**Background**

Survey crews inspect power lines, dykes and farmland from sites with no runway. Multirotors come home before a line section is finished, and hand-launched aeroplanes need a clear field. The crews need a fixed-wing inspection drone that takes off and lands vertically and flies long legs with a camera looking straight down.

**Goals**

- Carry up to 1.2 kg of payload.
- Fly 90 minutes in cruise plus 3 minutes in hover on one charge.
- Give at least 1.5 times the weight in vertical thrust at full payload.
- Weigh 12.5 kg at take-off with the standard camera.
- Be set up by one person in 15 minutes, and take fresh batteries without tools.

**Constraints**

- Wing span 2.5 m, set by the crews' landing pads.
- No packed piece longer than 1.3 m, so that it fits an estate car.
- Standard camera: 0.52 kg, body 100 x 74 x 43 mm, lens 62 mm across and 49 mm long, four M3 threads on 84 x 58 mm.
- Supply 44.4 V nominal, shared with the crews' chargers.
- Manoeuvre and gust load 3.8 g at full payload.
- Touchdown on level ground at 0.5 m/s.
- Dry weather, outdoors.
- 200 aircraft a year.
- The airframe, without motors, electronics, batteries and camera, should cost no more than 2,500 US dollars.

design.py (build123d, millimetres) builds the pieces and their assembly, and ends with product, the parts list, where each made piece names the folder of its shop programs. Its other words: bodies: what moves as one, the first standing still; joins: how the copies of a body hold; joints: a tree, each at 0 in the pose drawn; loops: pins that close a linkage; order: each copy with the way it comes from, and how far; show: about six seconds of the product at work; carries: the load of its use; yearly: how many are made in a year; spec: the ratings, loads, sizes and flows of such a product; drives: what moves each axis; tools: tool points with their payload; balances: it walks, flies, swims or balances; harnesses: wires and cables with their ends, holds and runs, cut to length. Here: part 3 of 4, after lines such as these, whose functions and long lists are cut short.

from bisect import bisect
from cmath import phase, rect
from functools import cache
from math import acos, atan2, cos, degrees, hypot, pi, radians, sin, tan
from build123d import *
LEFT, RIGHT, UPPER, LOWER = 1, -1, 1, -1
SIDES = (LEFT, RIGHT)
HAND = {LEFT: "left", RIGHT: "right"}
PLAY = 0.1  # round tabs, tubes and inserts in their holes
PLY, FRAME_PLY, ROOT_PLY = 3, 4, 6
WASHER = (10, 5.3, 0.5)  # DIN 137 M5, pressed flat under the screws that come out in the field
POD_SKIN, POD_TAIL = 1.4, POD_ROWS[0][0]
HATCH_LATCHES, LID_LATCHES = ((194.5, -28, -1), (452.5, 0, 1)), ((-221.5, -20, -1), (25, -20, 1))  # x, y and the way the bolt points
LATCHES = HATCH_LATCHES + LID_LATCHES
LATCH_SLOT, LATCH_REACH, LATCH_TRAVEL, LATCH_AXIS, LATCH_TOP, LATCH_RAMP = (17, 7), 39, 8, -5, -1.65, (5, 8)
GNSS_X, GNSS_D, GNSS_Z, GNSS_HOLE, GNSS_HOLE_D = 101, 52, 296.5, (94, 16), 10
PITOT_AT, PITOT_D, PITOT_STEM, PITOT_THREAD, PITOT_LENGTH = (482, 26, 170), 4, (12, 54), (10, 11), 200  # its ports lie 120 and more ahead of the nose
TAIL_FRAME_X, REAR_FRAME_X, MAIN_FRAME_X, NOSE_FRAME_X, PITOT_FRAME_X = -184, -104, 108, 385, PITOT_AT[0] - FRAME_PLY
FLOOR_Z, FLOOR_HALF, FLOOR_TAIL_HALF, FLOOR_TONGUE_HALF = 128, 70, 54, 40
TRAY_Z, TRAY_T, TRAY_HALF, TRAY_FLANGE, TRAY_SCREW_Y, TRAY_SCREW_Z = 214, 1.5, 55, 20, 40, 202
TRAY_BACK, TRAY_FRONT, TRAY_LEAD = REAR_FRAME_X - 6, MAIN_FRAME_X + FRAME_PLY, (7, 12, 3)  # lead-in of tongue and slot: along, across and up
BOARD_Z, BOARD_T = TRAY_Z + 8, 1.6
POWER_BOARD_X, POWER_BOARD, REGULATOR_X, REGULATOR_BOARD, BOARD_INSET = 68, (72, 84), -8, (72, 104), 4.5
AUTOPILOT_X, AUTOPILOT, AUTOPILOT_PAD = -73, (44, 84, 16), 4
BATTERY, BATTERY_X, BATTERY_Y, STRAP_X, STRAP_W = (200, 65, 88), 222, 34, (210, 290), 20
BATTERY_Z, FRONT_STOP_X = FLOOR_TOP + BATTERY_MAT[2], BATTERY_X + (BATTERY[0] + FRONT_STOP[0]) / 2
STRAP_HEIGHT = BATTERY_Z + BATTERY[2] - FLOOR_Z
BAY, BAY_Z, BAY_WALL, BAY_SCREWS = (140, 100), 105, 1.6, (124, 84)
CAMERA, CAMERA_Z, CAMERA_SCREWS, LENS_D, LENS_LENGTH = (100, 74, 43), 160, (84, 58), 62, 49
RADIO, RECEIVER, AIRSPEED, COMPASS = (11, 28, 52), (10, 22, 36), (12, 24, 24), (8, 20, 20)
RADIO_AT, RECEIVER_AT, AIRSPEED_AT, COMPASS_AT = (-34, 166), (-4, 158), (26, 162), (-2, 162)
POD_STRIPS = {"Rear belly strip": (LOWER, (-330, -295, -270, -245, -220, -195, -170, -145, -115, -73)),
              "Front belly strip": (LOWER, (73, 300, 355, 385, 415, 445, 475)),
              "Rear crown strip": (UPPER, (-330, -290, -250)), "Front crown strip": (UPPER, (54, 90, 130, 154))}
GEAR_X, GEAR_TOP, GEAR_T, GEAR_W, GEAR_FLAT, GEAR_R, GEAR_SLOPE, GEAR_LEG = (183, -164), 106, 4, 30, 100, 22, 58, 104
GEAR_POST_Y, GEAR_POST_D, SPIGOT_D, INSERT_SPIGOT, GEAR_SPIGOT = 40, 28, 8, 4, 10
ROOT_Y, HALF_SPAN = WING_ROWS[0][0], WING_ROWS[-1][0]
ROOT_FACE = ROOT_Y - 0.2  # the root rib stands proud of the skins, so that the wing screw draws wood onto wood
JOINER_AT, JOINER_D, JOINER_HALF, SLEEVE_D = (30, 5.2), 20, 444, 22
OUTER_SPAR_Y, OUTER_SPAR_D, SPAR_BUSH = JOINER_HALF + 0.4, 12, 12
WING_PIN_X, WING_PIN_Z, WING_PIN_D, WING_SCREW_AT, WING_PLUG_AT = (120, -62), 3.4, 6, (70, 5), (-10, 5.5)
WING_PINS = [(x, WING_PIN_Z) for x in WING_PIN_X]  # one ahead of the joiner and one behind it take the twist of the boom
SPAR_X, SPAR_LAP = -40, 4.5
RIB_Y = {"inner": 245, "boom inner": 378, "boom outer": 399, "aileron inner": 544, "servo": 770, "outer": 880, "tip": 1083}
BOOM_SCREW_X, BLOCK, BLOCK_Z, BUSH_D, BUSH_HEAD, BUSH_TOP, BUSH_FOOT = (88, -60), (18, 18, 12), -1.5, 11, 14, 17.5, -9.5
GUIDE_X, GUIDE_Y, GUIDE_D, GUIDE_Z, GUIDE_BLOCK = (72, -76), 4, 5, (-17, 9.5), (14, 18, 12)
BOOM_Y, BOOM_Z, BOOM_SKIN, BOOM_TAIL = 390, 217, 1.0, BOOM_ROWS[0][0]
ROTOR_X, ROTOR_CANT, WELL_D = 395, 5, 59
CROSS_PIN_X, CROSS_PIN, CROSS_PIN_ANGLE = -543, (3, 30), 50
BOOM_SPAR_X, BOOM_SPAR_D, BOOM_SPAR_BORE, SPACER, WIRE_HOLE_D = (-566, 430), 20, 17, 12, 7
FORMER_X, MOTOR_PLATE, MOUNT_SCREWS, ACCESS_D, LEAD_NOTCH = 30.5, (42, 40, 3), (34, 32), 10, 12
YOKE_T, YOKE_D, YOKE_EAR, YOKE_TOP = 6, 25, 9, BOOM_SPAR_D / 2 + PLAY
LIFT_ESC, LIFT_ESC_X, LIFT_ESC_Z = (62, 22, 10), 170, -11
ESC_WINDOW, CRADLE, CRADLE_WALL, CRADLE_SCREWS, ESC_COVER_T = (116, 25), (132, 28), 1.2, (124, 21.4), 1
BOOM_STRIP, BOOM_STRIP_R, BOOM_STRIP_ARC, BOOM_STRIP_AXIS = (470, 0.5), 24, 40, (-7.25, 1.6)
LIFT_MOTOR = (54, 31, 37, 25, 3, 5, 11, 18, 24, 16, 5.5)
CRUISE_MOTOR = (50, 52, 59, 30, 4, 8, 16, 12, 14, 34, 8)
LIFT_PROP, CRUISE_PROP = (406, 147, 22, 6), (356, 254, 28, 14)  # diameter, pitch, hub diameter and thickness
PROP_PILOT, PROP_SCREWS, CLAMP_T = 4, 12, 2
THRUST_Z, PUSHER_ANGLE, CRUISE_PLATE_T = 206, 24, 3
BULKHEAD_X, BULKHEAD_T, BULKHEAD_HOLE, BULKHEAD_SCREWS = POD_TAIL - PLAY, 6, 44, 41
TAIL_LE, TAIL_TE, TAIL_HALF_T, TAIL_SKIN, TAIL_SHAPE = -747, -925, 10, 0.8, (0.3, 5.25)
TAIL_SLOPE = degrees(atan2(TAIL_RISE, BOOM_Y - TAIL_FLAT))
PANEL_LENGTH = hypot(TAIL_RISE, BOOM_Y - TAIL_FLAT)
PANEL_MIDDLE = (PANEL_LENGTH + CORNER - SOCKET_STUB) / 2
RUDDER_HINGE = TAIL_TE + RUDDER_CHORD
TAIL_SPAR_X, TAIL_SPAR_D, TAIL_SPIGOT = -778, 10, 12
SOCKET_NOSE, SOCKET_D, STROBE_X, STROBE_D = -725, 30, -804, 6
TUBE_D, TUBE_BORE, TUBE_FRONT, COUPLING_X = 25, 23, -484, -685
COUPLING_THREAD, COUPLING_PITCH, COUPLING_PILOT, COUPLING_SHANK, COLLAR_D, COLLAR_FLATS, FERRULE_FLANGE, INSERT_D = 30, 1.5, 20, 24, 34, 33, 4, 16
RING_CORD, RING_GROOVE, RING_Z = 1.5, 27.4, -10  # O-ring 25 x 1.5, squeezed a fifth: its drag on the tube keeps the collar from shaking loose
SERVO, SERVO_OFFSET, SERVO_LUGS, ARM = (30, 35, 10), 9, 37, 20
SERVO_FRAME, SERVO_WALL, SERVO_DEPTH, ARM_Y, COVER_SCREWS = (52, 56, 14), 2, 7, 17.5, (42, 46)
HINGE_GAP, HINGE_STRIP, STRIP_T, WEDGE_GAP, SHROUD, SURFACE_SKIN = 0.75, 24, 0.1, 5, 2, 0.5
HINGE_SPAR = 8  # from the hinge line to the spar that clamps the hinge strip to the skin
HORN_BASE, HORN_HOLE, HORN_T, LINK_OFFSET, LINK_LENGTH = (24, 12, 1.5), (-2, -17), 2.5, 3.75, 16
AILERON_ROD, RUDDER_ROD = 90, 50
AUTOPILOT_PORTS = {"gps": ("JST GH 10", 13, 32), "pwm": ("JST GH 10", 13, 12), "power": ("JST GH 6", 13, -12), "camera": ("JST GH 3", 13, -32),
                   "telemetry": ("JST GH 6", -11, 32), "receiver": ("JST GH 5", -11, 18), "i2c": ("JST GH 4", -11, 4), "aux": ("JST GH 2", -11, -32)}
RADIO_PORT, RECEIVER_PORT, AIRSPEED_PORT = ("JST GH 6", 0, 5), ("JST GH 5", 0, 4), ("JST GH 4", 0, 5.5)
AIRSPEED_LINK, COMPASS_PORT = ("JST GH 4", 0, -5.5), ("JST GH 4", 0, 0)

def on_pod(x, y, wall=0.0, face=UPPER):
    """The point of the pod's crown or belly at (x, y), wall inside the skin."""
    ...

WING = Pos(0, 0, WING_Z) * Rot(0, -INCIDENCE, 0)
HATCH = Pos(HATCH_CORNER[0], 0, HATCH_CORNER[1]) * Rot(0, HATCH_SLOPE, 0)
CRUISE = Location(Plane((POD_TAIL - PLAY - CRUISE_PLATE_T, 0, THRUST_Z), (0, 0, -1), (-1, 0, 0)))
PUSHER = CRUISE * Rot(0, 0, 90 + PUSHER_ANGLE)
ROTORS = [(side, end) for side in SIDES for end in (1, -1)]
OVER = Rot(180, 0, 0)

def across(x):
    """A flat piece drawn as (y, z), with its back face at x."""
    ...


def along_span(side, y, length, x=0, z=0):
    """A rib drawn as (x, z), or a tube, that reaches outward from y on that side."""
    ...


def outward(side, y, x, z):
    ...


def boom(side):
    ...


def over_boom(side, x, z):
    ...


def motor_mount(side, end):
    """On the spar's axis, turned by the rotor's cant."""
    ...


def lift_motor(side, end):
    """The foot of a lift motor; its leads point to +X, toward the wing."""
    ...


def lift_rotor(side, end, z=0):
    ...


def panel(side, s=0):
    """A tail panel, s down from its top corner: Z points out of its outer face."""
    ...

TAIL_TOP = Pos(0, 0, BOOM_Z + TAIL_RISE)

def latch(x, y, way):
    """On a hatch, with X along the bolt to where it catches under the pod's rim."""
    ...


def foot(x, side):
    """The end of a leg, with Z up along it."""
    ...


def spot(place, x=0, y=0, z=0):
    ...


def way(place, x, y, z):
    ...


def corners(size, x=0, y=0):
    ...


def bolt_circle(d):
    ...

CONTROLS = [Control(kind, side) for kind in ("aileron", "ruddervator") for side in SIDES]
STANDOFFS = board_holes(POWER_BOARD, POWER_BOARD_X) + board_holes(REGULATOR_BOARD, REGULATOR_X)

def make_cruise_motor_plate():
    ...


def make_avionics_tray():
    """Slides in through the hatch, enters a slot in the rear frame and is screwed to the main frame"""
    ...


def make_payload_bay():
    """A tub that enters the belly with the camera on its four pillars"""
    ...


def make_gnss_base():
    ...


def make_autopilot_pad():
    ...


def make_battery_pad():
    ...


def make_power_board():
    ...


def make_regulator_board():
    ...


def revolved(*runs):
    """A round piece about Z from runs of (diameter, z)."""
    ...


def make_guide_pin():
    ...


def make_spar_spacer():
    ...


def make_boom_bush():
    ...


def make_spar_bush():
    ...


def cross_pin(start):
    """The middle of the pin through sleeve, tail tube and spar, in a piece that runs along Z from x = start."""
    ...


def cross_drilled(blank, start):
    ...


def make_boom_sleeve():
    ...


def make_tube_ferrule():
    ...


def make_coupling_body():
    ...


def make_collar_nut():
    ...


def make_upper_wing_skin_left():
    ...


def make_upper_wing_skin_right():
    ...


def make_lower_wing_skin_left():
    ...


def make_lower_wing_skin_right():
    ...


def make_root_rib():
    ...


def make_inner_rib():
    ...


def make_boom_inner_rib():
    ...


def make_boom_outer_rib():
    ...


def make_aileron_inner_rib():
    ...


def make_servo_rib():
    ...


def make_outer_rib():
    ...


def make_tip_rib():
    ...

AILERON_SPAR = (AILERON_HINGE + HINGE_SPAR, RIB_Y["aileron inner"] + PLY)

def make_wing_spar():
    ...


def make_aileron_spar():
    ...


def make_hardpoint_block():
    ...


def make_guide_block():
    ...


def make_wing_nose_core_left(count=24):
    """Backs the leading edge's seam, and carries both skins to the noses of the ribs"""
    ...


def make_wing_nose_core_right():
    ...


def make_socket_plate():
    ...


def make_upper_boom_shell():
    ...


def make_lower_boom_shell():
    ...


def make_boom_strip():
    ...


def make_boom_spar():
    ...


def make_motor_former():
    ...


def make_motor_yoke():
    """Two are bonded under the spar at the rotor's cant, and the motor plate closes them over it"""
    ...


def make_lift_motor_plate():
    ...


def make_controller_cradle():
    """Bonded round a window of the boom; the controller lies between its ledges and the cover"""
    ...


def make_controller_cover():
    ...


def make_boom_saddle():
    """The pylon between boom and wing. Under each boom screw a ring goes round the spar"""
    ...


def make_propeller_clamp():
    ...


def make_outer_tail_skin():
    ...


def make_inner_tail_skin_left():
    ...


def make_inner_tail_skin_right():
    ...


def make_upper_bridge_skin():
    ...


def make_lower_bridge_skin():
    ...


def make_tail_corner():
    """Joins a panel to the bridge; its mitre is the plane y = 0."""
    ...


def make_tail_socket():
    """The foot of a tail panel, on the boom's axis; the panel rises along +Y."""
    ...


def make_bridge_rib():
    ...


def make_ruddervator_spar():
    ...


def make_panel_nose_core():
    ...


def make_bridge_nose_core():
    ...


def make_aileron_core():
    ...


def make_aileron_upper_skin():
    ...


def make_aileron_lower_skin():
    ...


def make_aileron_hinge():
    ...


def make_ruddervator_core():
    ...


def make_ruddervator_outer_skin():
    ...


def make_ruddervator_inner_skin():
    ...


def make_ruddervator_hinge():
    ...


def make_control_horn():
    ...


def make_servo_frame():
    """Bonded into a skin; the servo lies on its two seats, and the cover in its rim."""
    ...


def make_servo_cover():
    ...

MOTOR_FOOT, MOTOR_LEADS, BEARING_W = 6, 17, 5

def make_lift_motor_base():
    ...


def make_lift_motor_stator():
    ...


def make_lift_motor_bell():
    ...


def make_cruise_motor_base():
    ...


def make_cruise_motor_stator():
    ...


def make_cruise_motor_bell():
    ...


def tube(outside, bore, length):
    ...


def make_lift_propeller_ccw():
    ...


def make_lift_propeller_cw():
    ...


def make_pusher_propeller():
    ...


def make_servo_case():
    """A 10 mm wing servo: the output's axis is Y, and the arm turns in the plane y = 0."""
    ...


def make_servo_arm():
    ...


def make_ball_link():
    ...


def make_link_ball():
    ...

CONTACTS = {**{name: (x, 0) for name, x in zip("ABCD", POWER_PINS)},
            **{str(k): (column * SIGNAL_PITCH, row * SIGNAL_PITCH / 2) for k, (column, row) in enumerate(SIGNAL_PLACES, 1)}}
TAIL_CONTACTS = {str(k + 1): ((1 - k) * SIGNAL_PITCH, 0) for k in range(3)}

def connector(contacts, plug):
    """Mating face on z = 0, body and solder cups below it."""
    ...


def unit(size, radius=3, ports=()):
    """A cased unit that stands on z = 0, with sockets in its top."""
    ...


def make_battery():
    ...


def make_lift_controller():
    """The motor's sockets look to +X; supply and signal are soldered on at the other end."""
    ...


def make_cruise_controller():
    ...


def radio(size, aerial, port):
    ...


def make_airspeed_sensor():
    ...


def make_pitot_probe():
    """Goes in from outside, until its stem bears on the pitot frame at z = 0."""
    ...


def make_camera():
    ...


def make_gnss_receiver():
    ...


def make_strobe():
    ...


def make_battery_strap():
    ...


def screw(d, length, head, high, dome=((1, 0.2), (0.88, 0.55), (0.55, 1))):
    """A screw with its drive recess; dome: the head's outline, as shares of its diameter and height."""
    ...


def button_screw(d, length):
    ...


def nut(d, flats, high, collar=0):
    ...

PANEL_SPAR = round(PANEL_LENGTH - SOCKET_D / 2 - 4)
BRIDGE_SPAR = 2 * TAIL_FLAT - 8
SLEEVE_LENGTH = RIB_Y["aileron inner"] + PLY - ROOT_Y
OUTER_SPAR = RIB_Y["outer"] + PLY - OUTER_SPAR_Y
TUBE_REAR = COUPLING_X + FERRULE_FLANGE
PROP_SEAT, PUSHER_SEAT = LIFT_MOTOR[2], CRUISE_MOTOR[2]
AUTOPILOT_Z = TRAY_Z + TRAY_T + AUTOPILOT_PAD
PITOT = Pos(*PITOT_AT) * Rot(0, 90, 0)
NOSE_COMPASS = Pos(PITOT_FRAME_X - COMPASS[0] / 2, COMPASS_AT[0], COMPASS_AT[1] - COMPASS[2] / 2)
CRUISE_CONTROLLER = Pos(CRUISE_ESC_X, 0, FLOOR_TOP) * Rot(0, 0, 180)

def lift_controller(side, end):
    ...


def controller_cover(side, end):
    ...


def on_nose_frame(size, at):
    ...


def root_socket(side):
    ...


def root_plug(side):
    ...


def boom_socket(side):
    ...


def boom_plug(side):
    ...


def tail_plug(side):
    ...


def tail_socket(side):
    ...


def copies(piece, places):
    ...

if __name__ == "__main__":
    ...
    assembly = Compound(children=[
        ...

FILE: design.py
        across(POD_TAIL - PLAY - CRUISE_PLATE_T) * Pos(0, THRUST_Z) * make_cruise_motor_plate(),  # Cruise motor plate-1
        *copies(button_screw(3, 10), [CRUISE * Pos(x, y) for x, y in corners((BULKHEAD_SCREWS, BULKHEAD_SCREWS))]),  # Bulkhead screw
        CRUISE * make_cruise_motor_base(),  # Cruise motor base-1
        CRUISE * make_cruise_motor_stator(),  # Cruise motor stator-1
        *copies(tube(CRUISE_MOTOR[6], CRUISE_MOTOR[5], BEARING_W), [CRUISE * Pos(0, 0, z) for z in (3, CRUISE_MOTOR[1] - 4 - BEARING_W)]),  # Cruise motor bearing
        PUSHER * make_cruise_motor_bell(),  # Cruise motor bell-1
        *copies(button_screw(4, 8), [CRUISE * Pos(x, y, -CRUISE_PLATE_T) * OVER for x, y in bolt_circle(CRUISE_MOTOR[3])]),  # Cruise motor screw
        PUSHER * Pos(0, 0, PUSHER_SEAT + CRUISE_PROP[3]) * OVER * make_pusher_propeller(),  # Pusher propeller-1
        PUSHER * Pos(0, 0, PUSHER_SEAT + CRUISE_PROP[3]) * tube(16, 8.4, 1.6),  # Pusher washer-1
        PUSHER * Pos(0, 0, PUSHER_SEAT + CRUISE_PROP[3] + 1.6) * nut(8, 13, 6.8, 2.4),  # Pusher nut-1

        Pos(0, 0, TRAY_Z) * make_avionics_tray(),  # Avionics tray-1
        *copies(button_screw(5, 8), [across(TRAY_FRONT + TRAY_T) * Pos(s * TRAY_SCREW_Y, TRAY_SCREW_Z) for s in SIDES]),  # Tray screw
        *copies(tube(4.2, 3, BOARD_Z - TRAY_Z), [Pos(x, y, TRAY_Z) for x, y in STANDOFFS]),  # Standoff
        Pos(POWER_BOARD_X, 0, BOARD_Z) * make_power_board(),  # Power board-1
        Pos(REGULATOR_X, 0, BOARD_Z) * make_regulator_board(),  # Regulator board-1
        *copies(button_screw(3, 6), [Pos(x, y, BOARD_Z + BOARD_T) for x, y in STANDOFFS]),  # Board screw
        Pos(AUTOPILOT_X, 0, TRAY_Z + TRAY_T) * make_autopilot_pad(),  # Autopilot pad-1
        Pos(AUTOPILOT_X, 0, AUTOPILOT_Z) * unit(AUTOPILOT, 3, AUTOPILOT_PORTS.values()),  # Autopilot-1
        CRUISE_CONTROLLER * make_cruise_controller(),  # Cruise controller-1
        on_nose_frame(RADIO, RADIO_AT) * radio(RADIO, 45, RADIO_PORT),  # Telemetry radio-1
        on_nose_frame(RECEIVER, RECEIVER_AT) * radio(RECEIVER, 22, RECEIVER_PORT),  # Control receiver-1
        on_nose_frame(AIRSPEED, AIRSPEED_AT) * make_airspeed_sensor(),  # Airspeed sensor-1
        PITOT * make_pitot_probe(),  # Pitot probe-1
        PITOT * Pos(0, 0, -FRAME_PLY) * OVER * nut(PITOT_THREAD[0], 16, 5),  # Pitot nut-1
        NOSE_COMPASS * unit(COMPASS, 2, [COMPASS_PORT]),  # Compass-1
        Pos() * make_gnss_base(),  # GNSS base-1
        Pos(GNSS_X, 0, GNSS_Z) * make_gnss_receiver(),  # GNSS receiver-1
        *copies(make_battery(), [Pos(BATTERY_X, s * BATTERY_Y, BATTERY_Z) for s in SIDES]),  # Battery
        Pos(BATTERY_X, BATTERY_Y - BATTERY[1] / 2, BATTERY_Z + BATTERY[2] / 2) * Rot(90, 0, 0) * make_battery_pad(),  # Battery pad-1
        *copies(make_battery_strap(), [Pos(x, 0, FLOOR_Z + STRAP_HEIGHT / 2) for x in STRAP_X]),  # Battery strap
        Pos(0, 0, BAY_Z) * make_payload_bay(),  # Payload bay-1
        Pos(0, 0, BAY_Z) * tube(LENS_D + 4, 0, 2),  # Camera window-1
        Pos(0, 0, CAMERA_Z) * make_camera(),  # Camera-1
        *copies(button_screw(3, 8), [Pos(x, y, CAMERA_Z - 3) * OVER for x, y in corners(CAMERA_SCREWS)]),  # Camera screw
        *copies(button_screw(5, 30), [Pos(x, y, BAY_Z - WASHER[2]) * OVER for x, y in corners(BAY_SCREWS)]),  # Bay screw

        WING * make_upper_wing_skin_left(),  # Upper wing skin left-1
        WING * make_upper_wing_skin_right(),  # Upper wing skin right-1
        WING * make_lower_wing_skin_left(),  # Lower wing skin left-1
        WING * make_lower_wing_skin_right(),  # Lower wing skin right-1
        *copies(make_root_rib(), [WING * along_span(s, ROOT_FACE, ROOT_PLY) for s in SIDES]),  # Root rib
        *copies(make_inner_rib(), [WING * along_span(s, RIB_Y["inner"], PLY) for s in SIDES]),  # Inner rib
        *copies(make_boom_inner_rib(), [WING * along_span(s, RIB_Y["boom inner"], PLY) for s in SIDES]),  # Boom inner rib
        *copies(make_boom_outer_rib(), [WING * along_span(s, RIB_Y["boom outer"], PLY) for s in SIDES]),  # Boom outer rib
        *copies(make_aileron_inner_rib(), [WING * along_span(s, RIB_Y["aileron inner"], PLY) for s in SIDES]),  # Aileron inner rib
        *copies(make_servo_rib(), [WING * along_span(s, RIB_Y["servo"], PLY) for s in SIDES]),  # Servo rib
        *copies(make_outer_rib(), [WING * along_span(s, RIB_Y["outer"], PLY) for s in SIDES]),  # Outer rib
        *copies(make_tip_rib(), [WING * along_span(s, RIB_Y["tip"], PLY) for s in SIDES]),  # Tip rib
        *copies(make_wing_spar(), [WING * Pos(SPAR_X, 0) * Rot(0, 0, 90 - 90 * s) * across(-PLY / 2) for s in SIDES]),  # Wing spar
        *copies(make_aileron_spar(), [WING * Pos(AILERON_SPAR[0] + PLY / 2, 0) * Rot(0, 0, 90 - 90 * s) * across(-PLY / 2) for s in SIDES]),  # Aileron spar
        *copies(tube(SLEEVE_D, JOINER_D + PLAY, SLEEVE_LENGTH), [outward(s, ROOT_Y, *JOINER_AT) for s in SIDES]),  # Wing sleeve
        *copies(make_spar_bush(), [outward(s, y, *JOINER_AT) * OVER for s in SIDES for y in (OUTER_SPAR_Y + SPAR_BUSH, ROOT_Y + SLEEVE_LENGTH)]),  # Spar bush
        *copies(tube(OUTER_SPAR_D, OUTER_SPAR_D - 4, OUTER_SPAR), [outward(s, OUTER_SPAR_Y, *JOINER_AT) for s in SIDES]),  # Outer spar
        *copies(revolved([(0, 0), (WING_PIN_D - 2, 0), (WING_PIN_D, 1), (WING_PIN_D, 25), (0, 25)]), [outward(s, ROOT_Y - 10, *pin) for s in SIDES for pin in WING_PINS]),  # Wing pin
        *copies(make_hardpoint_block(), [over_boom(s, x, BLOCK_Z) for s in SIDES for x in BOOM_SCREW_X]),  # Hardpoint block
        *copies(make_guide_block(), [over_boom(s, x, GUIDE_Z[1] - GUIDE_BLOCK[2]) * Rot(0, 0, 90 - 90 * s) for s in SIDES for x in GUIDE_X]),  # Guide block
        WING * make_wing_nose_core_left(),  # Wing nose core left-1
        WING * make_wing_nose_core_right(),  # Wing nose core right-1
        *copies(make_boom_bush(), [over_boom(s, x, BUSH_FOOT) * OVER for s in SIDES for x in BOOM_SCREW_X]),  # Boom bush
        *copies(button_screw(5, 35), [over_boom(s, x, BUSH_TOP + WASHER[2]) for s in SIDES for x in BOOM_SCREW_X]),  # Boom screw
        *copies(make_socket_plate(), [over_boom(s, WING_PLUG_AT[0], -PLY) for s in SIDES]),  # Socket plate
        *copies(connector(CONTACTS, False), [at(s) for at in (root_socket, boom_socket) for s in SIDES]),  # Module socket
        *copies(connector(CONTACTS, True), [at(s) for at in (root_plug, boom_plug) for s in SIDES]),  # Module plug

        boom(LEFT) * make_upper_boom_shell(),  # Upper boom shell yellow-1
        boom(RIGHT) * make_upper_boom_shell(),  # Upper boom shell-1
        boom(LEFT) * OVER * make_lower_boom_shell(),  # Lower boom shell yellow-1
        boom(RIGHT) * OVER * make_lower_boom_shell(),  # Lower boom shell-1
        boom(LEFT) * make_boom_saddle(),  # Boom saddle yellow-1
        boom(RIGHT) * make_boom_saddle(),  # Boom saddle-1
        *copies(make_guide_pin(), [over_boom(s, x, 0) * Pos(0, s * GUIDE_Y) for s in SIDES for x in GUIDE_X]),  # Guide pin
        *copies(make_boom_spar(), [boom(s) * across(BOOM_SPAR_X[0]) for s in SIDES]),  # Boom spar
        *copies(make_spar_spacer(), [boom(s) * across(x) * OVER for s in SIDES for x in (TUBE_FRONT, BOOM_SPAR_X[0] + SPACER)]),  # Spar spacer
        *copies(Cylinder(CROSS_PIN[0] / 2, CROSS_PIN[1]), [boom(s) * across(0) * cross_pin(0) for s in SIDES]),  # Cross pin
        *copies(make_boom_strip(), [boom(s) * Pos(0, k * BOOM_STRIP_AXIS[0], BOOM_STRIP_AXIS[1]) * Rot(90 * k - BOOM_STRIP_ARC / 2, 0, 90) for s in SIDES for k in SIDES]),  # Boom strip
        *copies(make_motor_former(), [boom(s) * across(e * (ROTOR_X + k * (FORMER_X + PLY / 2)) - PLY / 2) for s, e in ROTORS for k in (-1, 1)]),  # Motor former
        *copies(make_motor_yoke(), [motor_mount(*r) * across((k * MOUNT_SCREWS[0] - YOKE_T) / 2) for r in ROTORS for k in (1, -1)]),  # Motor yoke
        *copies(make_lift_motor_plate(), [lift_motor(*r) * Pos(0, 0, -MOTOR_PLATE[2]) for r in ROTORS]),  # Lift motor plate
        *copies(button_screw(3, 12), [motor_mount(*r) * Pos(x, y, YOKE_TOP - YOKE_EAR) * OVER for r in ROTORS for x, y in corners(MOUNT_SCREWS)]),  # Mount screw
        *copies(make_controller_cradle(), [boom(s) * Pos(e * LIFT_ESC_X, 0) for s, e in ROTORS]),  # Controller cradle
        *copies(make_lift_controller(), [lift_controller(*r) for r in ROTORS]),  # Lift controller
        *copies(make_controller_cover(), [controller_cover(*r) for r in ROTORS]),  # Controller cover
        *copies(screw(2.2, 6.5, 4.2, 1.8), [controller_cover(*r) * Pos(x, y, ESC_COVER_T) for r in ROTORS for x, y in corners(CRADLE_SCREWS)]),  # Cradle screw
        *copies(make_lift_motor_base(), [lift_motor(*r) for r in ROTORS]),  # Lift motor base
        *copies(make_lift_motor_stator(), [lift_motor(*r) for r in ROTORS]),  # Lift motor stator
        *copies(tube(LIFT_MOTOR[6], LIFT_MOTOR[5], BEARING_W), [lift_motor(*r) * Pos(0, 0, z) for r in ROTORS for z in (3, LIFT_MOTOR[1] - 4 - BEARING_W)]),  # Lift motor bearing
        *copies(make_lift_motor_bell(), [lift_rotor(*r) for r in ROTORS]),  # Lift motor bell
        *copies(button_screw(3, 8), [lift_motor(*r) * Pos(x, y, -MOTOR_PLATE[2]) * OVER for r in ROTORS for x, y in bolt_circle(LIFT_MOTOR[3])]),  # Lift motor screw
        *copies(make_lift_propeller_cw(), [lift_rotor(s, s, PROP_SEAT) for s in SIDES]),  # Lift propeller CW
        *copies(make_lift_propeller_ccw(), [lift_rotor(s, -s, PROP_SEAT) for s in SIDES]),  # Lift propeller CCW
        *copies(make_propeller_clamp(), [lift_rotor(*r, PROP_SEAT + LIFT_PROP[3]) for r in ROTORS]),  # Propeller clamp
        *copies(button_screw(3, 14), [lift_rotor(*r, PROP_SEAT + LIFT_PROP[3] + CLAMP_T) * Pos(k * PROP_SCREWS / 2, 0) for r in ROTORS for k in (1, -1)]),  # Propeller screw
        *copies(make_boom_sleeve(), [boom(s) * across(BOOM_TAIL - PLAY) for s in SIDES]),  # Boom sleeve
        *copies(cross_drilled(tube(TUBE_D, TUBE_BORE, TUBE_FRONT - TUBE_REAR), TUBE_REAR), [boom(s) * across(TUBE_REAR) for s in SIDES]),  # Tail tube
        *copies(make_tube_ferrule(), [boom(s) * across(COUPLING_X) * OVER for s in SIDES]),  # Tube ferrule
        *copies(make_collar_nut(), [boom(s) * across(COUPLING_X) * OVER for s in SIDES]),  # Collar nut
        *copies(Torus((TUBE_D + RING_CORD) / 2, RING_CORD / 2), [boom(s) * across(COUPLING_X - RING_Z) for s in SIDES]),  # Collar ring
        *copies(connector(TAIL_CONTACTS, True), [tail_plug(s) for s in SIDES]),  # Coupling plug

        *copies(make_coupling_body(), [boom(s) * across(COUPLING_X) for s in SIDES]),  # Coupling body
        *copies(connector(TAIL_CONTACTS, False), [tail_socket(s) for s in SIDES]),  # Coupling socket
        *copies(make_tail_socket(), [panel(s, PANEL_LENGTH) * Rot(90 + 90 * s, 0, 0) for s in SIDES]),  # Tail socket
        *copies(make_tail_corner(), [panel(s) * Rot(s * TAIL_SLOPE / 2, 0, 0) for s in SIDES]),  # Tail corner
        *copies(tube(TAIL_SPAR_D, TAIL_SPAR_D - 2, PANEL_SPAR), [panel(s) * along_span(s, PANEL_LENGTH - SOCKET_D / 2 - PANEL_SPAR, PANEL_SPAR, TAIL_SPAR_X) for s in SIDES]),  # Panel spar
        TAIL_TOP * along_span(LEFT, -BRIDGE_SPAR / 2, BRIDGE_SPAR, TAIL_SPAR_X) * tube(TAIL_SPAR_D, TAIL_SPAR_D - 2, BRIDGE_SPAR),  # Bridge spar-1
        *copies(make_bridge_rib(), [TAIL_TOP * along_span(s, STROBE_D / 2 + 2 * PLAY, PLY) for s in SIDES]),  # Bridge rib
        *copies(make_ruddervator_spar(), [panel(s, PANEL_MIDDLE) * across(RUDDER_HINGE + HINGE_SPAR) for s in SIDES]),  # Ruddervator spar
        *copies(make_panel_nose_core(), [panel(s, PANEL_MIDDLE) for s in SIDES]),  # Panel nose core
        TAIL_TOP * make_bridge_nose_core(),  # Bridge nose core-1
        *copies(make_outer_tail_skin(), [panel(s, PANEL_MIDDLE) for s in SIDES]),  # Outer tail skin
        panel(LEFT, PANEL_MIDDLE) * OVER * make_inner_tail_skin_left(),  # Inner tail skin left-1
        panel(RIGHT, PANEL_MIDDLE) * OVER * make_inner_tail_skin_right(),  # Inner tail skin right-1
        TAIL_TOP * make_upper_bridge_skin(),  # Upper bridge skin-1
        TAIL_TOP * OVER * make_lower_bridge_skin(),  # Lower bridge skin-1
        TAIL_TOP * Pos(STROBE_X, 0, TAIL_HALF_T) * make_strobe(),  # Strobe-1

        *copies(make_aileron_core(), [c.top for c in CONTROLS[:2]]),  # Aileron core
        *copies(make_aileron_upper_skin(), [c.top * Pos(-HINGE_GAP, 0) for c in CONTROLS[:2]]),  # Aileron upper skin
        *copies(make_aileron_lower_skin(), [c.bottom for c in CONTROLS[:2]]),  # Aileron lower skin
        *copies(make_aileron_hinge(), [c.top * Pos(HINGE_STRIP / 2, 0, -STRIP_T - PLAY) for c in CONTROLS[:2]]),  # Aileron hinge
        *copies(make_ruddervator_core(), [c.top for c in CONTROLS[2:]]),  # Ruddervator core
        *copies(make_ruddervator_outer_skin(), [c.top * Pos(-HINGE_GAP, 0) for c in CONTROLS[2:]]),  # Ruddervator outer skin
        *copies(make_ruddervator_inner_skin(), [c.bottom for c in CONTROLS[2:]]),  # Ruddervator inner skin
        *copies(make_ruddervator_hinge(), [c.top * Pos(HINGE_STRIP / 2, 0, -STRIP_T - PLAY) for c in CONTROLS[2:]]),  # Ruddervator hinge
        *copies(make_control_horn(), [c.horn for c in CONTROLS]),  # Control horn
        *copies(make_servo_frame(), [c.frame for c in CONTROLS]),  # Servo frame
        *copies(make_servo_cover(), [c.cover for c in CONTROLS]),  # Servo cover
        *copies(make_servo_case(), [c.case for c in CONTROLS]),  # Servo case
        *copies(make_servo_arm(), [c.arm for c in CONTROLS]),  # Servo arm
        *copies(screw(2.2, 6.5, 4.2, 1.8), [c.frame * Pos(k * SERVO_LUGS / 2, 0, SERVO_DEPTH - 1) * OVER for c in CONTROLS for k in (1, -1)]),  # Servo screw
        *copies(screw(2.2, 6.5, 4.2, 1.8), [c.frame * Pos(x, y) * OVER for c in CONTROLS for x, y in corners(COVER_SCREWS)]),  # Cover screw
        *copies(make_ball_link(), [at for c in CONTROLS for at in c.links]),  # Ball link
        *copies(make_link_ball(), [at for c in CONTROLS for at in c.links]),  # Link ball
        *copies(screw(2, 10, 3.8, 2, ((1, 0.9), (0.9, 1))), [at * Pos(0, 0, LINK_OFFSET - HORN_T / 2) for c in CONTROLS for at in c.links]),  # Link screw
        *copies(nut(2, 4, 1.6, 0.6), [at * Pos(0, 0, -LINK_OFFSET - HORN_T / 2) * OVER for c in CONTROLS for at in c.links]),  # Link nut
        *copies(nut(2, 4, 1.6), [at * across(LINK_LENGTH) for c in CONTROLS for at in c.links]),  # Rod nut
        *copies(tube(2, 0, -AILERON_ROD), [c.rod for c in CONTROLS[:2]]),  # Aileron rod
        *copies(tube(2, 0, -RUDDER_ROD), [c.rod for c in CONTROLS[2:]]),  # Ruddervator rod
    ])


# ---------------------------------------------------------------- parts list
YELLOW, GREY, BLACK = "#f7dc32 paint", "#cdcacd paint", "black paint"
ALUMINIUM, BLACK_ANODISED = "aluminium 6061-T6", "#1c1c1f anodised"


def made(material, finish, *names, **more):
    return {name: {"folder": name.lower().replace(" ", "_"), "material": material, "finish": finish, **more} for name in names}


def bought(name, material, finish, grams, **more):
    return {"bought": name, "material": material, "finish": finish, "grams": grams, **more}


def carbon_tube(outside, bore, length, more=""):
    return bought(f"carbon fibre tube {outside:g} x {bore:g}, cut to {length:g}{more}", "carbon fibre", "#26262a plastic", round(1.55e-3 * pi / 4 * (outside ** 2 - bore ** 2) * length))


def thread(male, d, pitch, start, end, places=((0, 0),)):
    return [{"male": male, "d": d, "pitch": pitch, "from": [x, y, start], "to": [x, y, end]} for x, y in places]


LIFT_UNIT = "brushless outrunner motor 5016, 240 KV, 50 V 1500 W"
CRUISE_UNIT = "brushless outrunner motor 4125, 210 KV, 50 V 1600 W"
SERVO_UNIT = "wing servo 10 mm, metal gears, plug-in lead, 7.4 V, 1 N m"
PIECES = {
    **made("ASA", YELLOW, "Pod shell left", "Pod shell right", inside=BLACK),
    **made("ASA", YELLOW, "Hatch", "Avionics hatch", "Upper wing skin left", "Upper wing skin right", "Lower wing skin left", "Lower wing skin right", "Aileron upper skin", "Aileron lower skin"),
    **made("ASA", GREY, "Upper boom shell", "Lower boom shell", "Outer tail skin", "Inner tail skin left", "Inner tail skin right", "Upper bridge skin", "Lower bridge skin",
           "Ruddervator outer skin", "Ruddervator inner skin"),
    **made("plywood", BLACK, "Tail frame", "Rear frame", "Main frame", "Nose frame"),
    **made("plywood", "plywood", "Floor", "Pitot frame", "Hatch former rear", "Hatch former front", "Root rib",
           *[f"{rib.capitalize()} rib" for rib in RIB_Y], "Wing spar", "Aileron spar", "Socket plate", "Motor former", "Hatch rail", "Screw guide", "Ruddervator spar", "Bridge rib"),
    **made("plywood", YELLOW, "Root plate"),
    **made("beech", "beech", "Battery stop", "Front stop", "Hardpoint block", "Guide block"),
    **made("ASA", "black plastic", *POD_STRIPS, "Boom strip"),
    **made("acetal (POM)", "black plastic", "Gear post"),
    **made("rubber EPDM", "black rubber", "Battery mat"),
    **made("FR4", "green plastic", "Power board", "Regulator board"),
    **made("phenolic laminate", "black plastic", "Motor bulkhead"),
    **made("foam", "white foam", "Aileron core", "Ruddervator core", "Wing nose core left", "Wing nose core right", "Panel nose core",
           "Bridge nose core"),  # rigid PVC foam of 60 kg/m3
    **made("foam", "black foam", "Autopilot pad", "Battery pad", "Hatch seal"),
    **made("fabric", "#d8c050 fabric", "Aileron hinge", "Ruddervator hinge", flexible=True),  # woven aramid tape, which the epoxy soaks through
    **made("ASA", "black plastic", "Servo cover"),
    **made("PA6-GF30", GREY, "Tail socket"),
    **made("PA12", GREY, "Tail corner", "Boom saddle"),
    **made("PA12", "black plastic", "Servo frame", "Payload bay", "Controller cradle"),
    **made("PA12", "white plastic", "Control horn", "GNSS base"),
    **made("aluminium 5052-H32", "aluminium", "Avionics tray"),
    **made("aluminium 5052-H32", BLACK_ANODISED, "Controller cover"),
    **made("aluminium 7075-T6", GREY, "Landing bow"),
    **made("aluminium 7075-T6", "anodised aluminium", "Lift motor plate"),
    **made(ALUMINIUM, "anodised aluminium", "Cruise motor plate", "Motor yoke", "Propeller clamp", "Boom bush", "Spar bush", "Spar spacer", "Boom sleeve"),
    **made("stainless steel 303", "stainless steel", "Guide pin"),
    **made("stainless steel 303", "stainless steel", "Wing screw", threads=thread(True, 5, 0.8, 16, 2)),
    **made("stainless steel 303", "stainless steel", "Gear nut", threads=thread(False, 5, 0.8, GEAR_SPIGOT, -2)),
    **made("stainless steel 303", "stainless steel", "Flanged insert", threads=thread(False, 5, 0.8, INSERT_SPIGOT, -2)),
    **made(ALUMINIUM, BLACK_ANODISED, "Tube ferrule"),
    **made(ALUMINIUM, BLACK_ANODISED, "Coupling body", threads=thread(True, COUPLING_THREAD, COUPLING_PITCH, 0, -12)),
    **made(ALUMINIUM, BLACK_ANODISED, "Collar nut", threads=thread(False, COUPLING_THREAD, COUPLING_PITCH, 13, 0)),

    "Centre tube": carbon_tube(SLEEVE_D, JOINER_D + PLAY, 2 * ROOT_Y - 0.6),
    "Wing joiner": carbon_tube(JOINER_D, JOINER_D - 4, 2 * JOINER_HALF),
    "Wing sleeve": carbon_tube(SLEEVE_D, JOINER_D + PLAY, SLEEVE_LENGTH),
    "Outer spar": carbon_tube(OUTER_SPAR_D, OUTER_SPAR_D - 4, OUTER_SPAR),
    "Boom spar": carbon_tube(BOOM_SPAR_D, BOOM_SPAR_BORE, BOOM_SPAR_X[1] - BOOM_SPAR_X[0], " and drilled"),
    "Tail tube": carbon_tube(TUBE_D, TUBE_BORE, TUBE_FRONT - TUBE_REAR, " and drilled"),
    "Panel spar": carbon_tube(TAIL_SPAR_D, TAIL_SPAR_D - 2, PANEL_SPAR),
    "Bridge spar": carbon_tube(TAIL_SPAR_D, TAIL_SPAR_D - 2, BRIDGE_SPAR),
    "Wing pin": bought("carbon fibre dowel 6 x 25", "carbon fibre", "#26262a plastic", 1),
    "Cross pin": bought("carbon fibre dowel 3 x 30", "carbon fibre", "#26262a plastic", 0.3),
    "Lift motor base": bought(LIFT_UNIT, "aluminium", BLACK_ANODISED, 34, threads=thread(False, 3, 0.5, 0, MOTOR_FOOT, bolt_circle(LIFT_MOTOR[3]))),
    "Lift motor stator": bought(LIFT_UNIT, "copper on silicon steel", "copper", 118),
    "Lift motor bearing": bought(LIFT_UNIT, "steel", "steel", 2),
    "Lift motor bell": bought(LIFT_UNIT, "aluminium and steel", BLACK_ANODISED, 96,
                              threads=thread(False, 3, 0.5, PROP_SEAT, PROP_SEAT - 7.5, [(k * PROP_SCREWS / 2, 0) for k in (1, -1)])),
    "Cruise motor base": bought(CRUISE_UNIT, "aluminium", BLACK_ANODISED, 45, threads=thread(False, 4, 0.7, 0, MOTOR_FOOT, bolt_circle(CRUISE_MOTOR[3]))),
    "Cruise motor stator": bought(CRUISE_UNIT, "copper on silicon steel", "copper", 150),
    "Cruise motor bearing": bought(CRUISE_UNIT, "steel", "steel", 4),
    "Cruise motor bell": bought(CRUISE_UNIT, "aluminium and steel", BLACK_ANODISED, 135, threads=thread(True, 8, 1.25, PUSHER_SEAT + 33, PUSHER_SEAT + 10)),
    "Lift propeller CW": bought("carbon propeller 16 x 5.8, clockwise", "carbon fibre", "#4c4a52 plastic", 28),
    "Lift propeller CCW": bought("carbon propeller 16 x 5.8, anticlockwise", "carbon fibre", "#4c4a52 plastic", 28),
    "Pusher propeller": bought("wooden pusher propeller 14 x 10", "beech", "#8f4a22 paint", 32),
    "Servo case": bought(SERVO_UNIT, "aluminium", BLACK_ANODISED, 26),
    "Servo arm": bought(SERVO_UNIT, "aluminium", "aluminium", 3),
    "Ball link": bought("ball link M2, ball 4.8", "PA6", "white plastic", 0.3, threads=[{"male": False, "d": 2, "pitch": 0.4, "from": [LINK_LENGTH, 0, 0], "to": [6, 0, 0]}]),
    "Link ball": bought("ball link M2, ball 4.8", "stainless steel", "stainless steel", 0.4),
    "Lift controller": bought("brushless motor controller 12S 50 A, opto-isolated input", "aluminium", BLACK_ANODISED, 32),
    "Cruise controller": bought("brushless motor controller 12S 60 A, opto-isolated input", "aluminium", BLACK_ANODISED, 68),
    "Battery": bought("lithium-ion battery pack 6S 22.2 V 21 Ah with 150 A fuse, protection board, thermistor and AS150 anti-spark sockets", "lithium-ion cells", "#2c4f8f plastic", 1870),
    "Battery strap": bought("hook-and-loop strap 20 x 600", "fabric", "black fabric", 7),
    "Autopilot": bought("autopilot with IMU and barometer, 5 V 2.5 W", "ABS", "#30343a plastic", 55),
    "GNSS receiver": bought("GNSS receiver with compass and arming button, 5 V", "ASA", "#33333d plastic", 32),
    "Telemetry radio": bought("telemetry radio 900 MHz with aerial, 5 V 1 W", "ABS", "black plastic", 28),
    "Control receiver": bought("radio control receiver 2.4 GHz with aerial, 5 V", "ABS", "black plastic", 12),
    "Airspeed sensor": bought("differential airspeed sensor, I2C, 5 V", "ABS", "black plastic", 8),
    "Compass": bought("magnetometer, I2C, 5 V", "ABS", "black plastic", 5),
    "Pitot probe": bought(f"pitot-static probe {PITOT_D} x {PITOT_LENGTH} on an M10 stem", "aluminium", BLACK_ANODISED, 14, threads=thread(True, PITOT_THREAD[0], 1.5, -PITOT_THREAD[1], 0)),
    "Pitot nut": bought("nylon thin nut M10", "PA6", "white plastic", 1, threads=thread(False, PITOT_THREAD[0], 1.5, 0, 5)),
    "Thumb screw": bought("thumb screw M5 x 16 with knurled plastic knob", "stainless steel", "black plastic", 5, threads=thread(True, 5, 0.8, -16, 0)),
    "Screw clip": {"bought": "DIN6799 5", "finish": "stainless steel"},
    "Camera": bought("survey camera 61 MP with 35 mm lens, 12 V 8 W", "magnesium", "black plastic", 520, threads=thread(False, 3, 0.5, 0, 7, corners(CAMERA_SCREWS))),
    "Camera window": bought("optical window 66 x 2", "acrylic", "clear", 8),
    "Strobe": bought("LED strobe on a stalk, 7.4 V 1 W", "PC", "white plastic", 4),
    "Module socket": bought("blind-mate socket, floating contacts, 4 for 40 A and 10 for 5 A", "PA6", "black plastic", 7),
    "Module plug": bought("blind-mate plug, floating contacts, 4 for 40 A and 10 for 5 A", "PA6", "black plastic", 7),
    "Coupling socket": bought("round socket insert 16 mm, 3 floating contacts 5 A", "PA6", "black plastic", 3),
    "Coupling plug": bought("round plug insert 16 mm, 3 floating contacts 5 A", "PA6", "black plastic", 3),
    "Latch body": bought("spring-loaded hatch latch, 8 mm travel", "PA6", "#f7dc32 plastic", 2),
    "Latch bolt": bought("spring-loaded hatch latch, 8 mm travel", "stainless steel", "stainless steel", 4),
    "Foot": bought("rubber skid shoe for a 30 x 4 leg", "rubber EPDM", "light grey rubber", 4),
    "Collar ring": {"bought": f"ORING {TUBE_D}x{RING_CORD}", "material": "rubber EPDM"},
    "Wave washer": {"bought": "DIN137 M5", "finish": "stainless steel"},
    "Standoff": {"bought": "STANDOFF M3x8"},
    "Pusher washer": {"bought": "ISO7089 M8", "finish": "stainless steel"},
    # Machine screws without a wave washer or a lock nut are set with threadlocker
    **{name: {"bought": standard, "finish": "stainless steel"} for name, standard in {
        "Pusher nut": "ISO7040 M8", "Bow screw": "ISO7380 M5x30", "Bulkhead screw": "ISO7380 M3x10", "Cruise motor screw": "ISO7380 M4x8", "Tray screw": "ISO7380 M5x8",
        "Board screw": "ISO7380 M3x6", "Camera screw": "ISO7380 M3x8", "Bay screw": "ISO7380 M5x30", "Boom screw": "ISO7380 M5x35", "Lift motor screw": "ISO7380 M3x8",
        "Propeller screw": "ISO7380 M3x14", "Servo screw": "TAPPING 2.2x6.5", "Cover screw": "TAPPING 2.2x6.5", "Link screw": "ISO4762 M2x10", "Link nut": "ISO10511 M2", "Rod nut": "ISO4032 M2",
        "Mount screw": "ISO7380 M3x12", "Cradle screw": "TAPPING 2.2x6.5", "Aileron rod": f"ROD M2x{AILERON_ROD}", "Ruddervator rod": f"ROD M2x{RUDDER_ROD}"}.items()},
}
for shell in ("Upper boom shell", "Lower boom shell", "Boom saddle"):  # the left boom is painted like the wing
    PIECES[f"{shell} yellow"] = {**PIECES[shell], "finish": YELLOW}


# ---------------------------------------------------------------- how it goes together
def nth(name, n, each=1):
    """The copies of a piece that belong to the nth wing, boom, rotor or control."""
    return [f"{name}-{each * (n - 1) + k + 1}" for k in range(each)]


def put(names, coming=None, travel=40, **more):
    step = {"put": [names] if isinstance(names, str) else names, **more}
    return {**step, "from": list(coming), "travel": travel} if coming else step


def built(name, steps, coming=None, travel=40, **more):
    """A sub-assembly, and the step that fits it."""
    return [{"group": name, "steps": steps}, put(f"@{name}", coming, travel, **more)]


def glued(ones, others):
    listed = lambda names: [names] if isinstance(names, str) else names
    return [[one, other, "glue"] for one in listed(ones) for other in listed(others)]


FRONT, BACK, ABOVE, BELOW = (1, 0, 0), (-1, 0, 0), (0, 0, 1), (0, 0, -1)
WING_ABOVE, WING_BELOW = way(WING, *ABOVE), way(WING, *BELOW)
POD = ["Pod shell left-1", "Pod shell right-1"]
FRAMES = ["Main frame-1", "Rear frame-1", "Tail frame-1", "Nose frame-1"]
NOSE_UNITS = ["Telemetry radio-1", "Control receiver-1", "Airspeed sensor-1"]
BRIDGE = ["Upper bridge skin-1", "Lower bridge skin-1"]
NUMBER = {LEFT: 1, RIGHT: 2}
SEAM_STRIPS = [f"{name}-1" for name in POD_STRIPS]
PACK_WAY = [[42, 0, 0], [0, 0, 180]]


def wing_skins(side):
    return [f"{face} wing skin {HAND[side]}-1" for face in ("Upper", "Lower")]


def boom_piece(name, side):
    return f"{name} yellow-1" if side == LEFT else f"{name}-1"


def panel_skins(side):
    return [f"Outer tail skin-{NUMBER[side]}", f"Inner tail skin {HAND[side]}-1"]


def surface_pieces(control):
    """Core, hinged skin, other skin, hinge strip and rod."""
    kind, faces = ("Aileron", ("upper", "lower")) if control.name.startswith("aileron") else ("Ruddervator", ("outer", "inner"))
    return [f"{kind} {piece}-{NUMBER[control.side]}" for piece in ("core", f"{faces[0]} skin", f"{faces[1]} skin", "hinge", "rod")]


def rotor_name(side, end):
    return f"rotor {'front' if end > 0 else 'rear'} {HAND[side]}"


def rotor_propeller(side, end):
    return f"Lift propeller {'CW' if side == end else 'CCW'}-{NUMBER[side]}"


def servo_steps(n):
    outside = way(CONTROLS[n - 1].frame, *BELOW)
    return [put(f"Servo frame-{n}", outside, 20), put([f"Servo case-{n}", f"Servo arm-{n}"], outside, 20), put(nth("Servo screw", n, 2), outside, 20)]


def linkage_steps(n, skin):
    """The surface is hinged to the skin that closes the wing or panel, and linked afterwards."""
    control = CONTROLS[n - 1]
    core, hinged, other, hinge, rod = surface_pieces(control)
    outside, aside = way(control.frame, *BELOW), way(control.links[0], *ABOVE)
    links = [put(names, way(at, *BACK), 15) for k, at in enumerate(control.links, 2 * n - 1) for names in (f"Rod nut-{k}", [f"Ball link-{k}", f"Link ball-{k}"])]
    surface = built(control.name, [put(hinged), put(hinge, way(control.top, *BELOW)), put(core, outside), put(other, outside), put(f"Control horn-{n}", outside)], outside)
    return [*built(f"{control.name} on its skin", [put(skin), *surface], way(control.frame, *ABOVE)),
            put(f"Servo cover-{n}", outside, 25), put(nth("Cover screw", n, 4), outside, 15),
            *built(f"{control.name} rod", [put(rod), *links], aside, 10),
            put(nth("Link screw", n, 2), aside, 12), put(nth("Link nut", n, 2), way(control.links[0], *BELOW), 5)]


def wing_steps(side):
    n, inboard, outboard = NUMBER[side], (0, -side, 0), (0, side, 0)
    upper, lower = wing_skins(side)
    return [put(f"Wing spar-{n}"), put([f"{rib.capitalize()} rib-{n}" for rib in RIB_Y], WING_ABOVE), put(f"Root rib-{n}", inboard),
            put(f"Aileron spar-{n}", way(WING, *BACK)), put(f"Wing sleeve-{n}", inboard, 450), put(nth("Wing pin", n, 2), inboard), put(f"Flanged insert-{n}", outboard, 15),
            *[put(bush, path=[[0, 110 * side, 0], [0, 0, 40]]) for bush in nth("Spar bush", n, 2)], put(f"Outer spar-{n}", outboard, 450),
            put([*nth("Hardpoint block", n, 2), f"Socket plate-{n}"], WING_ABOVE), put(nth("Guide block", n, 2), WING_ABOVE),
            put(lower, WING_BELOW), put(f"Wing nose core {HAND[side]}-1", WING_ABOVE),
            put(f"Module socket-{n + 2}", WING_BELOW), put(f"Module plug-{n}", inboard), *servo_steps(n),
            *linkage_steps(n, upper), put(nth("Boom bush", n, 2), WING_ABOVE)]


def boom_steps(side):
    """The spar is built up in a jig and wired, and the shells close over it. Motors and controllers go in and come out from outside."""
    n, mounts, drives = NUMBER[side], [], []
    for r in (2 * n - 1, 2 * n):
        place, (inner, outer) = lift_motor(*ROTORS[r - 1]), nth("Motor former", r, 2)
        end, above, below = way(place, *BACK), way(place, *ABOVE), way(place, *BELOW)
        motor = [f"Lift motor base-{r}", f"Lift motor stator-{r}", f"Lift motor bell-{r}", *nth("Lift motor bearing", r, 2)]
        mounts += [put(inner, end, 220), put(nth("Motor yoke", r, 2), below), put(outer, end, 150)]
        drives += [*built(f"lift drive {r}", [put(f"Lift motor plate-{r}"), put(motor, above), put(nth("Lift motor screw", r, 4), below)], above),
                   put(nth("Mount screw", r, 4), below), put(f"Controller cover-{r}", BELOW), put(nth("Cradle screw", r, 4), BELOW)]
    return [*built(f"saddle {n}", [put(boom_piece("Boom saddle", side)), put(nth("Flanged insert", n + 4, 2), WING_BELOW, 50), put(nth("Guide pin", n, 2), WING_ABOVE),
                                   put(f"Module plug-{n + 2}", WING_ABOVE)]),
            put(f"Boom spar-{n}", BACK, 520), *mounts, *[put(spacer, BACK, 100) for spacer in nth("Spar spacer", n, 2)],
            *built(f"tail tube {n}", [put(f"Collar nut-{n}"), put(f"Collar ring-{n}", FRONT, 30), put(f"Tail tube-{n}", FRONT), put(f"Boom sleeve-{n}", FRONT, 80),
                                      put(f"Tube ferrule-{n}", BACK, 60)], BACK, 100),
            put(f"Cross pin-{n}", way(across(0) * cross_pin(0), *ABOVE)), put(f"Coupling plug-{n}", BACK),
            *built(f"lower shell {n}", [put(boom_piece("Lower boom shell", side)), *[put(name, (0, -k, 0), 8) for name, k in zip(nth("Boom strip", n, 2), SIDES)],
                                        put(nth("Controller cradle", n, 2), BELOW), put(nth("Lift controller", n, 2), BELOW)], BELOW),
            put(boom_piece("Upper boom shell", side), ABOVE, 60), *drives]


def tail_steps():
    steps, closing = [put("Bridge spar-1")], []
    for side in SIDES:
        n, down, outside, inside = NUMBER[side], way(panel(side), 0, side, 0), way(panel(side), *ABOVE), way(panel(side), *BELOW)
        outer, inner = panel_skins(side)
        steps += [put(f"Bridge rib-{n}", (0, side, 0), 100), put(f"Tail corner-{n}", (0, side, 0)), put(f"Panel spar-{n}", down),
                  *built(f"tail foot {n}", [put(f"Coupling socket-{n}"), put(f"Coupling body-{n}", BACK), put(f"Tail socket-{n}", BACK)], down),
                  put(inner, inside, 25), put([f"Ruddervator spar-{n}", f"Panel nose core-{n}"], outside), *servo_steps(n + 2)]
        closing += linkage_steps(n + 2, outer)
    return [*steps, put(BRIDGE[0], ABOVE), put("Strobe-1", ABOVE), put("Bridge nose core-1", BELOW), put(BRIDGE[1], BELOW), *closing]


ORDER = [
    put(POD[1]), put(SEAM_STRIPS[2], (0, 1, 0), 20),
    *built("chassis", [put("Floor-1"), *[put(name, BACK, 310) for name in FRAMES[:3]], put(FRAMES[3], FRONT), put(["Battery stop-1", *nth("Battery mat", 1, 3)], ABOVE),
                       put([*nth("Flanged insert", 2, 2), *nth("Screw guide", 1, 2)], BACK), put([*nth("Flanged insert", 2, 4), *nth("Gear nut", 1, 4)], ABOVE),
                       put(["Flanged insert-13", *SEAM_STRIPS[:2]], BELOW), put(["Cruise controller-1", SEAM_STRIPS[3]], ABOVE), put(NOSE_UNITS, FRONT)], (0, 1, 0), 120),
    put("Motor bulkhead-1", (0, 1, 0), 60),
    *built("left shell", [put(POD[0]), put("Pitot frame-1", (0, -1, 0), 70), put("Compass-1", BACK), put("Pitot probe-1", FRONT, 80), put("Pitot nut-1", BACK)], (0, 1, 0), 120),
    *[step for s, n in NUMBER.items() for step in built(f"root {n}", [put(f"Module socket-{n}"), put(f"Root plate-{n}", (0, s, 0))], (0, s, 0))],
    put("Hatch seal-1", ABOVE),
    *[step for s, n in NUMBER.items() for step in (put(f"Wave washer-{8 + n}", path=[[0, -30 * s, 0], [-20, 0, 0], [0, -55 * s, 0], [0, 0, 50]]),
                                                   put(f"Wing screw-{n}", path=[[0, -66 * s, 0], [-25, 0, 0], [0, -13 * s, 0], [0, 0, 50]]), put(f"Screw clip-{n}", BACK, 15))],
    put("Centre tube-1", (0, 1, 0), 240), put("GNSS base-1", ABOVE), put("GNSS receiver-1", ABOVE),
    put(nth("Gear post", 1, 4), BELOW), put(nth("Landing bow", 1, 2), BELOW), put(nth("Bow screw", 1, 4), BELOW),
    *[put(f"Foot-{2 * k + NUMBER[s]}", way(foot(x, s), *BELOW), 25) for k, x in enumerate(GEAR_X) for s in SIDES],
    *built("cruise drive", [put("Cruise motor plate-1"), put(["Cruise motor base-1", "Cruise motor stator-1", "Cruise motor bell-1", *nth("Cruise motor bearing", 1, 2)], BACK),
                            put(nth("Cruise motor screw", 1, 4), FRONT)], BACK),
    put(nth("Bulkhead screw", 1, 4), BACK, 15),
    *built("avionics", [put("Avionics tray-1"), put(nth("Standoff", 1, 8), BELOW), put(["Power board-1", "Regulator board-1", "Autopilot pad-1"], ABOVE),
                        put(nth("Board screw", 1, 8), ABOVE), put("Autopilot-1", ABOVE)], path=[[271, 0, 0], [0, 0, 130]]),
    put(nth("Tray screw", 1, 2), path=[[90, 0, 0], [0, 0, 130]]),
    *built("payload", [put("Payload bay-1"), put("Camera-1", ABOVE, 60), put(nth("Camera screw", 1, 4), BELOW, 65), put("Camera window-1", BELOW)], BELOW, 110),
    put(nth("Wave washer", 2, 4), BELOW), put(nth("Bay screw", 1, 4), BELOW),
    put("Wing joiner-1", (0, 1, 0), 570),
    # The wing screws stand back on their clips until the wings are home, and are then done up through the avionics hatch
    *[step for s in SIDES for step in built(f"wing {HAND[s]}", wing_steps(s), (0, s, 0), 345)],
    *[step for s in SIDES for step in built(f"boom {HAND[s]}", boom_steps(s), WING_BELOW)],
    put(nth("Wave washer", 1, 4), WING_ABOVE), put(nth("Boom screw", 1, 4), WING_ABOVE),
    *built("tail", tail_steps(), BACK),  # the collar nuts stand back on their tubes until the tail is home, and are then screwed on by hand
    *[put(names, way(lift_motor(*rotor), *ABOVE), 20) for r, rotor in enumerate(ROTORS, 1) for names in (rotor_propeller(*rotor), f"Propeller clamp-{r}", nth("Propeller screw", r, 2))],
    put("Pusher propeller-1", BACK), put("Pusher washer-1", BACK), put("Pusher nut-1", BACK),
    *built("left pack", [put("Battery-1"), put("Battery pad-1", (0, -1, 0))], path=PACK_WAY), put("Battery-2", path=PACK_WAY),
    put(nth("Battery strap", 1, 2), in_place="threaded"), put("Front stop-1", ABOVE, 160), put("Thumb screw-1", ABOVE, 160),
    *built("avionics hatch", [put("Avionics hatch-1"), put(nth("Hatch rail", 1, 2), BELOW)], ABOVE),
    *built("hatch", [put("Hatch-1"), put(["Hatch former rear-1", "Hatch former front-1"], BELOW)], way(HATCH, *ABOVE)),
    *[put([f"Latch body-{n}", f"Latch bolt-{n}"], way(latch(*at) * Rot(0, 40, 0), *BACK), 60,
          turn={"at": spot(latch(*at), (LATCH_SLOT[0] - LATCH_TRAVEL) / 2, 0, 0.3), "axis": way(latch(*at), 0, 1, 0), "angle": 40}) for n, at in enumerate(LATCHES, 1)],
]

# Glue is epoxy. Mating connectors, guide pins and tail couplings are bonded in a jig, while plugged together. Controllers, radios, sensors,
# autopilot, pads, mats and seal are held by acrylic mounting tape, which is cut to change them
JOINS = [
    *glued(POD[0], POD[1]), *glued(POD, [*FRAMES, *SEAM_STRIPS, "Pitot frame-1", "Motor bulkhead-1", "GNSS base-1", "Hatch seal-1"]),
    *glued("Compass-1", "Pitot frame-1"), *glued("GNSS receiver-1", "GNSS base-1"), *glued("Main frame-1", nth("Screw guide", 1, 2)),
    *glued("Floor-1", [*FRAMES, "Battery stop-1", "Cruise controller-1", *nth("Battery mat", 1, 3), *nth("Gear nut", 1, 4), *nth("Flanged insert", 2, 4), "Flanged insert-13"]),
    *glued("Main frame-1", nth("Flanged insert", 2, 2)), *glued("Nose frame-1", NOSE_UNITS), *glued("Autopilot pad-1", ["Avionics tray-1", "Autopilot-1"]),
    *[[name, "Avionics tray-1", "press"] for name in nth("Standoff", 1, 8)], *glued("Camera window-1", "Payload bay-1"),
    *glued("Battery pad-1", "Battery-1"), *[[strap, held, "tie"] for strap in nth("Battery strap", 1, 2) for held in ("Floor-1", "Battery-1", "Battery-2")],
    *glued("Hatch-1", ["Hatch former rear-1", "Hatch former front-1", *nth("Latch body", 1, 2)]), *glued("Avionics hatch-1", [*nth("Hatch rail", 1, 2), *nth("Latch body", 2, 2)]),
    *glued(BRIDGE[0], [BRIDGE[1], "Strobe-1"]), *glued(BRIDGE, "Bridge nose core-1"), *glued([*nth("Tail corner", 1, 2), *nth("Bridge rib", 1, 2)], [*BRIDGE, "Bridge spar-1"]),
]

for side, n in NUMBER.items():
    ribs = [f"{rib.capitalize()} rib-{n}" for rib in ("root", *RIB_Y)]
    shells, saddle = [boom_piece(f"{face} boom shell", side) for face in ("Upper", "Lower")], boom_piece("Boom saddle", side)
    JOINS += [
        *glued(f"Root plate-{n}", [POD[n - 1], "Centre tube-1", f"Module socket-{n}"]), *glued(f"Landing bow-{n}", nth("Foot", n, 2)),
        *glued(*wing_skins(side)), *glued(wing_skins(side), [*ribs, f"Wing spar-{n}", f"Wing nose core {HAND[side]}-1"]), *glued(f"Wing spar-{n}", ribs),
        *glued(f"Wing sleeve-{n}", [*ribs[:5], *nth("Spar bush", n, 2)]), *glued(f"Outer spar-{n}", [*ribs[5:7], *nth("Spar bush", n, 2)]),
        *glued(f"Aileron spar-{n}", [*ribs[4:], wing_skins(side)[1]]), *glued(ribs[0], [*nth("Wing pin", n, 2), f"Flanged insert-{n}", f"Module plug-{n}"]),
        *glued(ribs[2:4], [*nth("Hardpoint block", n, 2), *nth("Guide block", n, 2), f"Socket plate-{n}"]), *glued(f"Socket plate-{n}", f"Module socket-{n + 2}"),
        *[[block, bush, "glue"] for block, bush in zip(nth("Hardpoint block", n, 2), nth("Boom bush", n, 2))],
        *glued(f"Servo frame-{n}", [wing_skins(side)[1], f"Wing spar-{n}"]), *glued(f"Aileron hinge-{n}", [wing_skins(side)[0], f"Aileron spar-{n}"]),
        *glued(*shells), *glued(shells, [*nth("Motor former", n, 4), *nth("Boom strip", n, 2), f"Boom sleeve-{n}"]), *glued(shells[1], nth("Controller cradle", n, 2)),
        *glued(f"Boom spar-{n}", [saddle, *nth("Motor former", n, 4), *nth("Motor yoke", n, 4), *nth("Spar spacer", n, 2)]),
        *glued(saddle, [shells[0], *nth("Guide pin", n, 2), *nth("Flanged insert", n + 4, 2), f"Module plug-{n + 2}"]), *glued(f"Cross pin-{n}", f"Boom sleeve-{n}"),
        *glued(f"Tail tube-{n}", [f"Boom sleeve-{n}", f"Tube ferrule-{n}", *nth("Spar spacer", n, 2)]), *glued(f"Tube ferrule-{n}", f"Coupling plug-{n}"),
        *glued(f"Coupling body-{n}", [f"Coupling socket-{n}", f"Tail socket-{n}"]), *glued(*panel_skins(side)),
        *glued([f"Tail socket-{n}", f"Tail corner-{n}"], [*panel_skins(side), f"Panel spar-{n}"]), *glued(f"Panel nose core-{n}", panel_skins(side)),
        *glued([f"Servo frame-{n + 2}", f"Ruddervator spar-{n}"], panel_skins(side)[1]), *glued(f"Ruddervator hinge-{n}", [panel_skins(side)[0], f"Ruddervator spar-{n}"]),
    ]

# ---------------------------------------------------------------- how it moves
LATCH_NAMES = ("rear latch", "front latch", "rear avionics latch", "front avionics latch")
BODIES = {"airframe": POD,
          "pusher": ["Cruise motor bell-1", "Pusher propeller-1", "Pusher washer-1", "Pusher nut-1"],
          "hatch": ["Hatch-1", "Hatch former rear-1", "Hatch former front-1", *nth("Latch body", 1, 2)],
          "avionics hatch": ["Avionics hatch-1", *nth("Hatch rail", 1, 2), *nth("Latch body", 2, 2)],
          **{name: [f"Latch bolt-{n}"] for n, name in enumerate(LATCH_NAMES, 1)}}


def hinge(name, on, at, axis, **more):
    return {"name": name, "type": "hinge", "on": on, "moves": name, "at": list(at), "axis": list(axis), **more}


JOINTS = [hinge("pusher", "airframe", spot(CRUISE), BACK),
          *[{"name": name, "type": "slide", "on": "airframe", "moves": name, "at": spot(place), "axis": way(place, *ABOVE), "range": [0, 60],
             "comes_out": True, "holds_by": "hand", "after": dict.fromkeys(latches, LATCH_TRAVEL)}
            for name, place, latches in (("hatch", HATCH, LATCH_NAMES[:2]), ("avionics hatch", Pos(on_pod(REAR_FRAME_X, 0)), LATCH_NAMES[2:]))],
          *[{"name": name, "type": "slide", "on": "hatch" if at in HATCH_LATCHES else "avionics hatch", "moves": name, "at": spot(latch(*at)), "axis": way(latch(*at), *BACK),
             "range": [0, LATCH_TRAVEL], "holds_by": [f"Latch body-{n}", f"Latch bolt-{n}"]} for n, (name, at) in enumerate(zip(LATCH_NAMES, LATCHES), 1)]]
DRIVES = [{"joint": "pusher", "by": ["Cruise motor stator-1", "Cruise motor bell-1"], "rated": 0.8, "peak": 1.5, "speed": 6 * 8500}]
LOOPS = []
for r, rotor in enumerate(ROTORS, 1):
    name, place = rotor_name(*rotor), lift_motor(*rotor)
    BODIES[name] = [f"Lift motor bell-{r}", rotor_propeller(*rotor), f"Propeller clamp-{r}", *nth("Propeller screw", r, 2)]
    JOINTS.append(hinge(name, "airframe", spot(place), way(place, *ABOVE)))
    DRIVES.append({"joint": name, "by": [f"Lift motor stator-{r}", f"Lift motor bell-{r}"], "rated": 0.8, "peak": 1.35, "speed": 6 * 8800})  # 20 A and 34 A; hover at full payload takes 0.72
    JOINS += glued(f"Lift controller-{r}", f"Controller cradle-{r}")
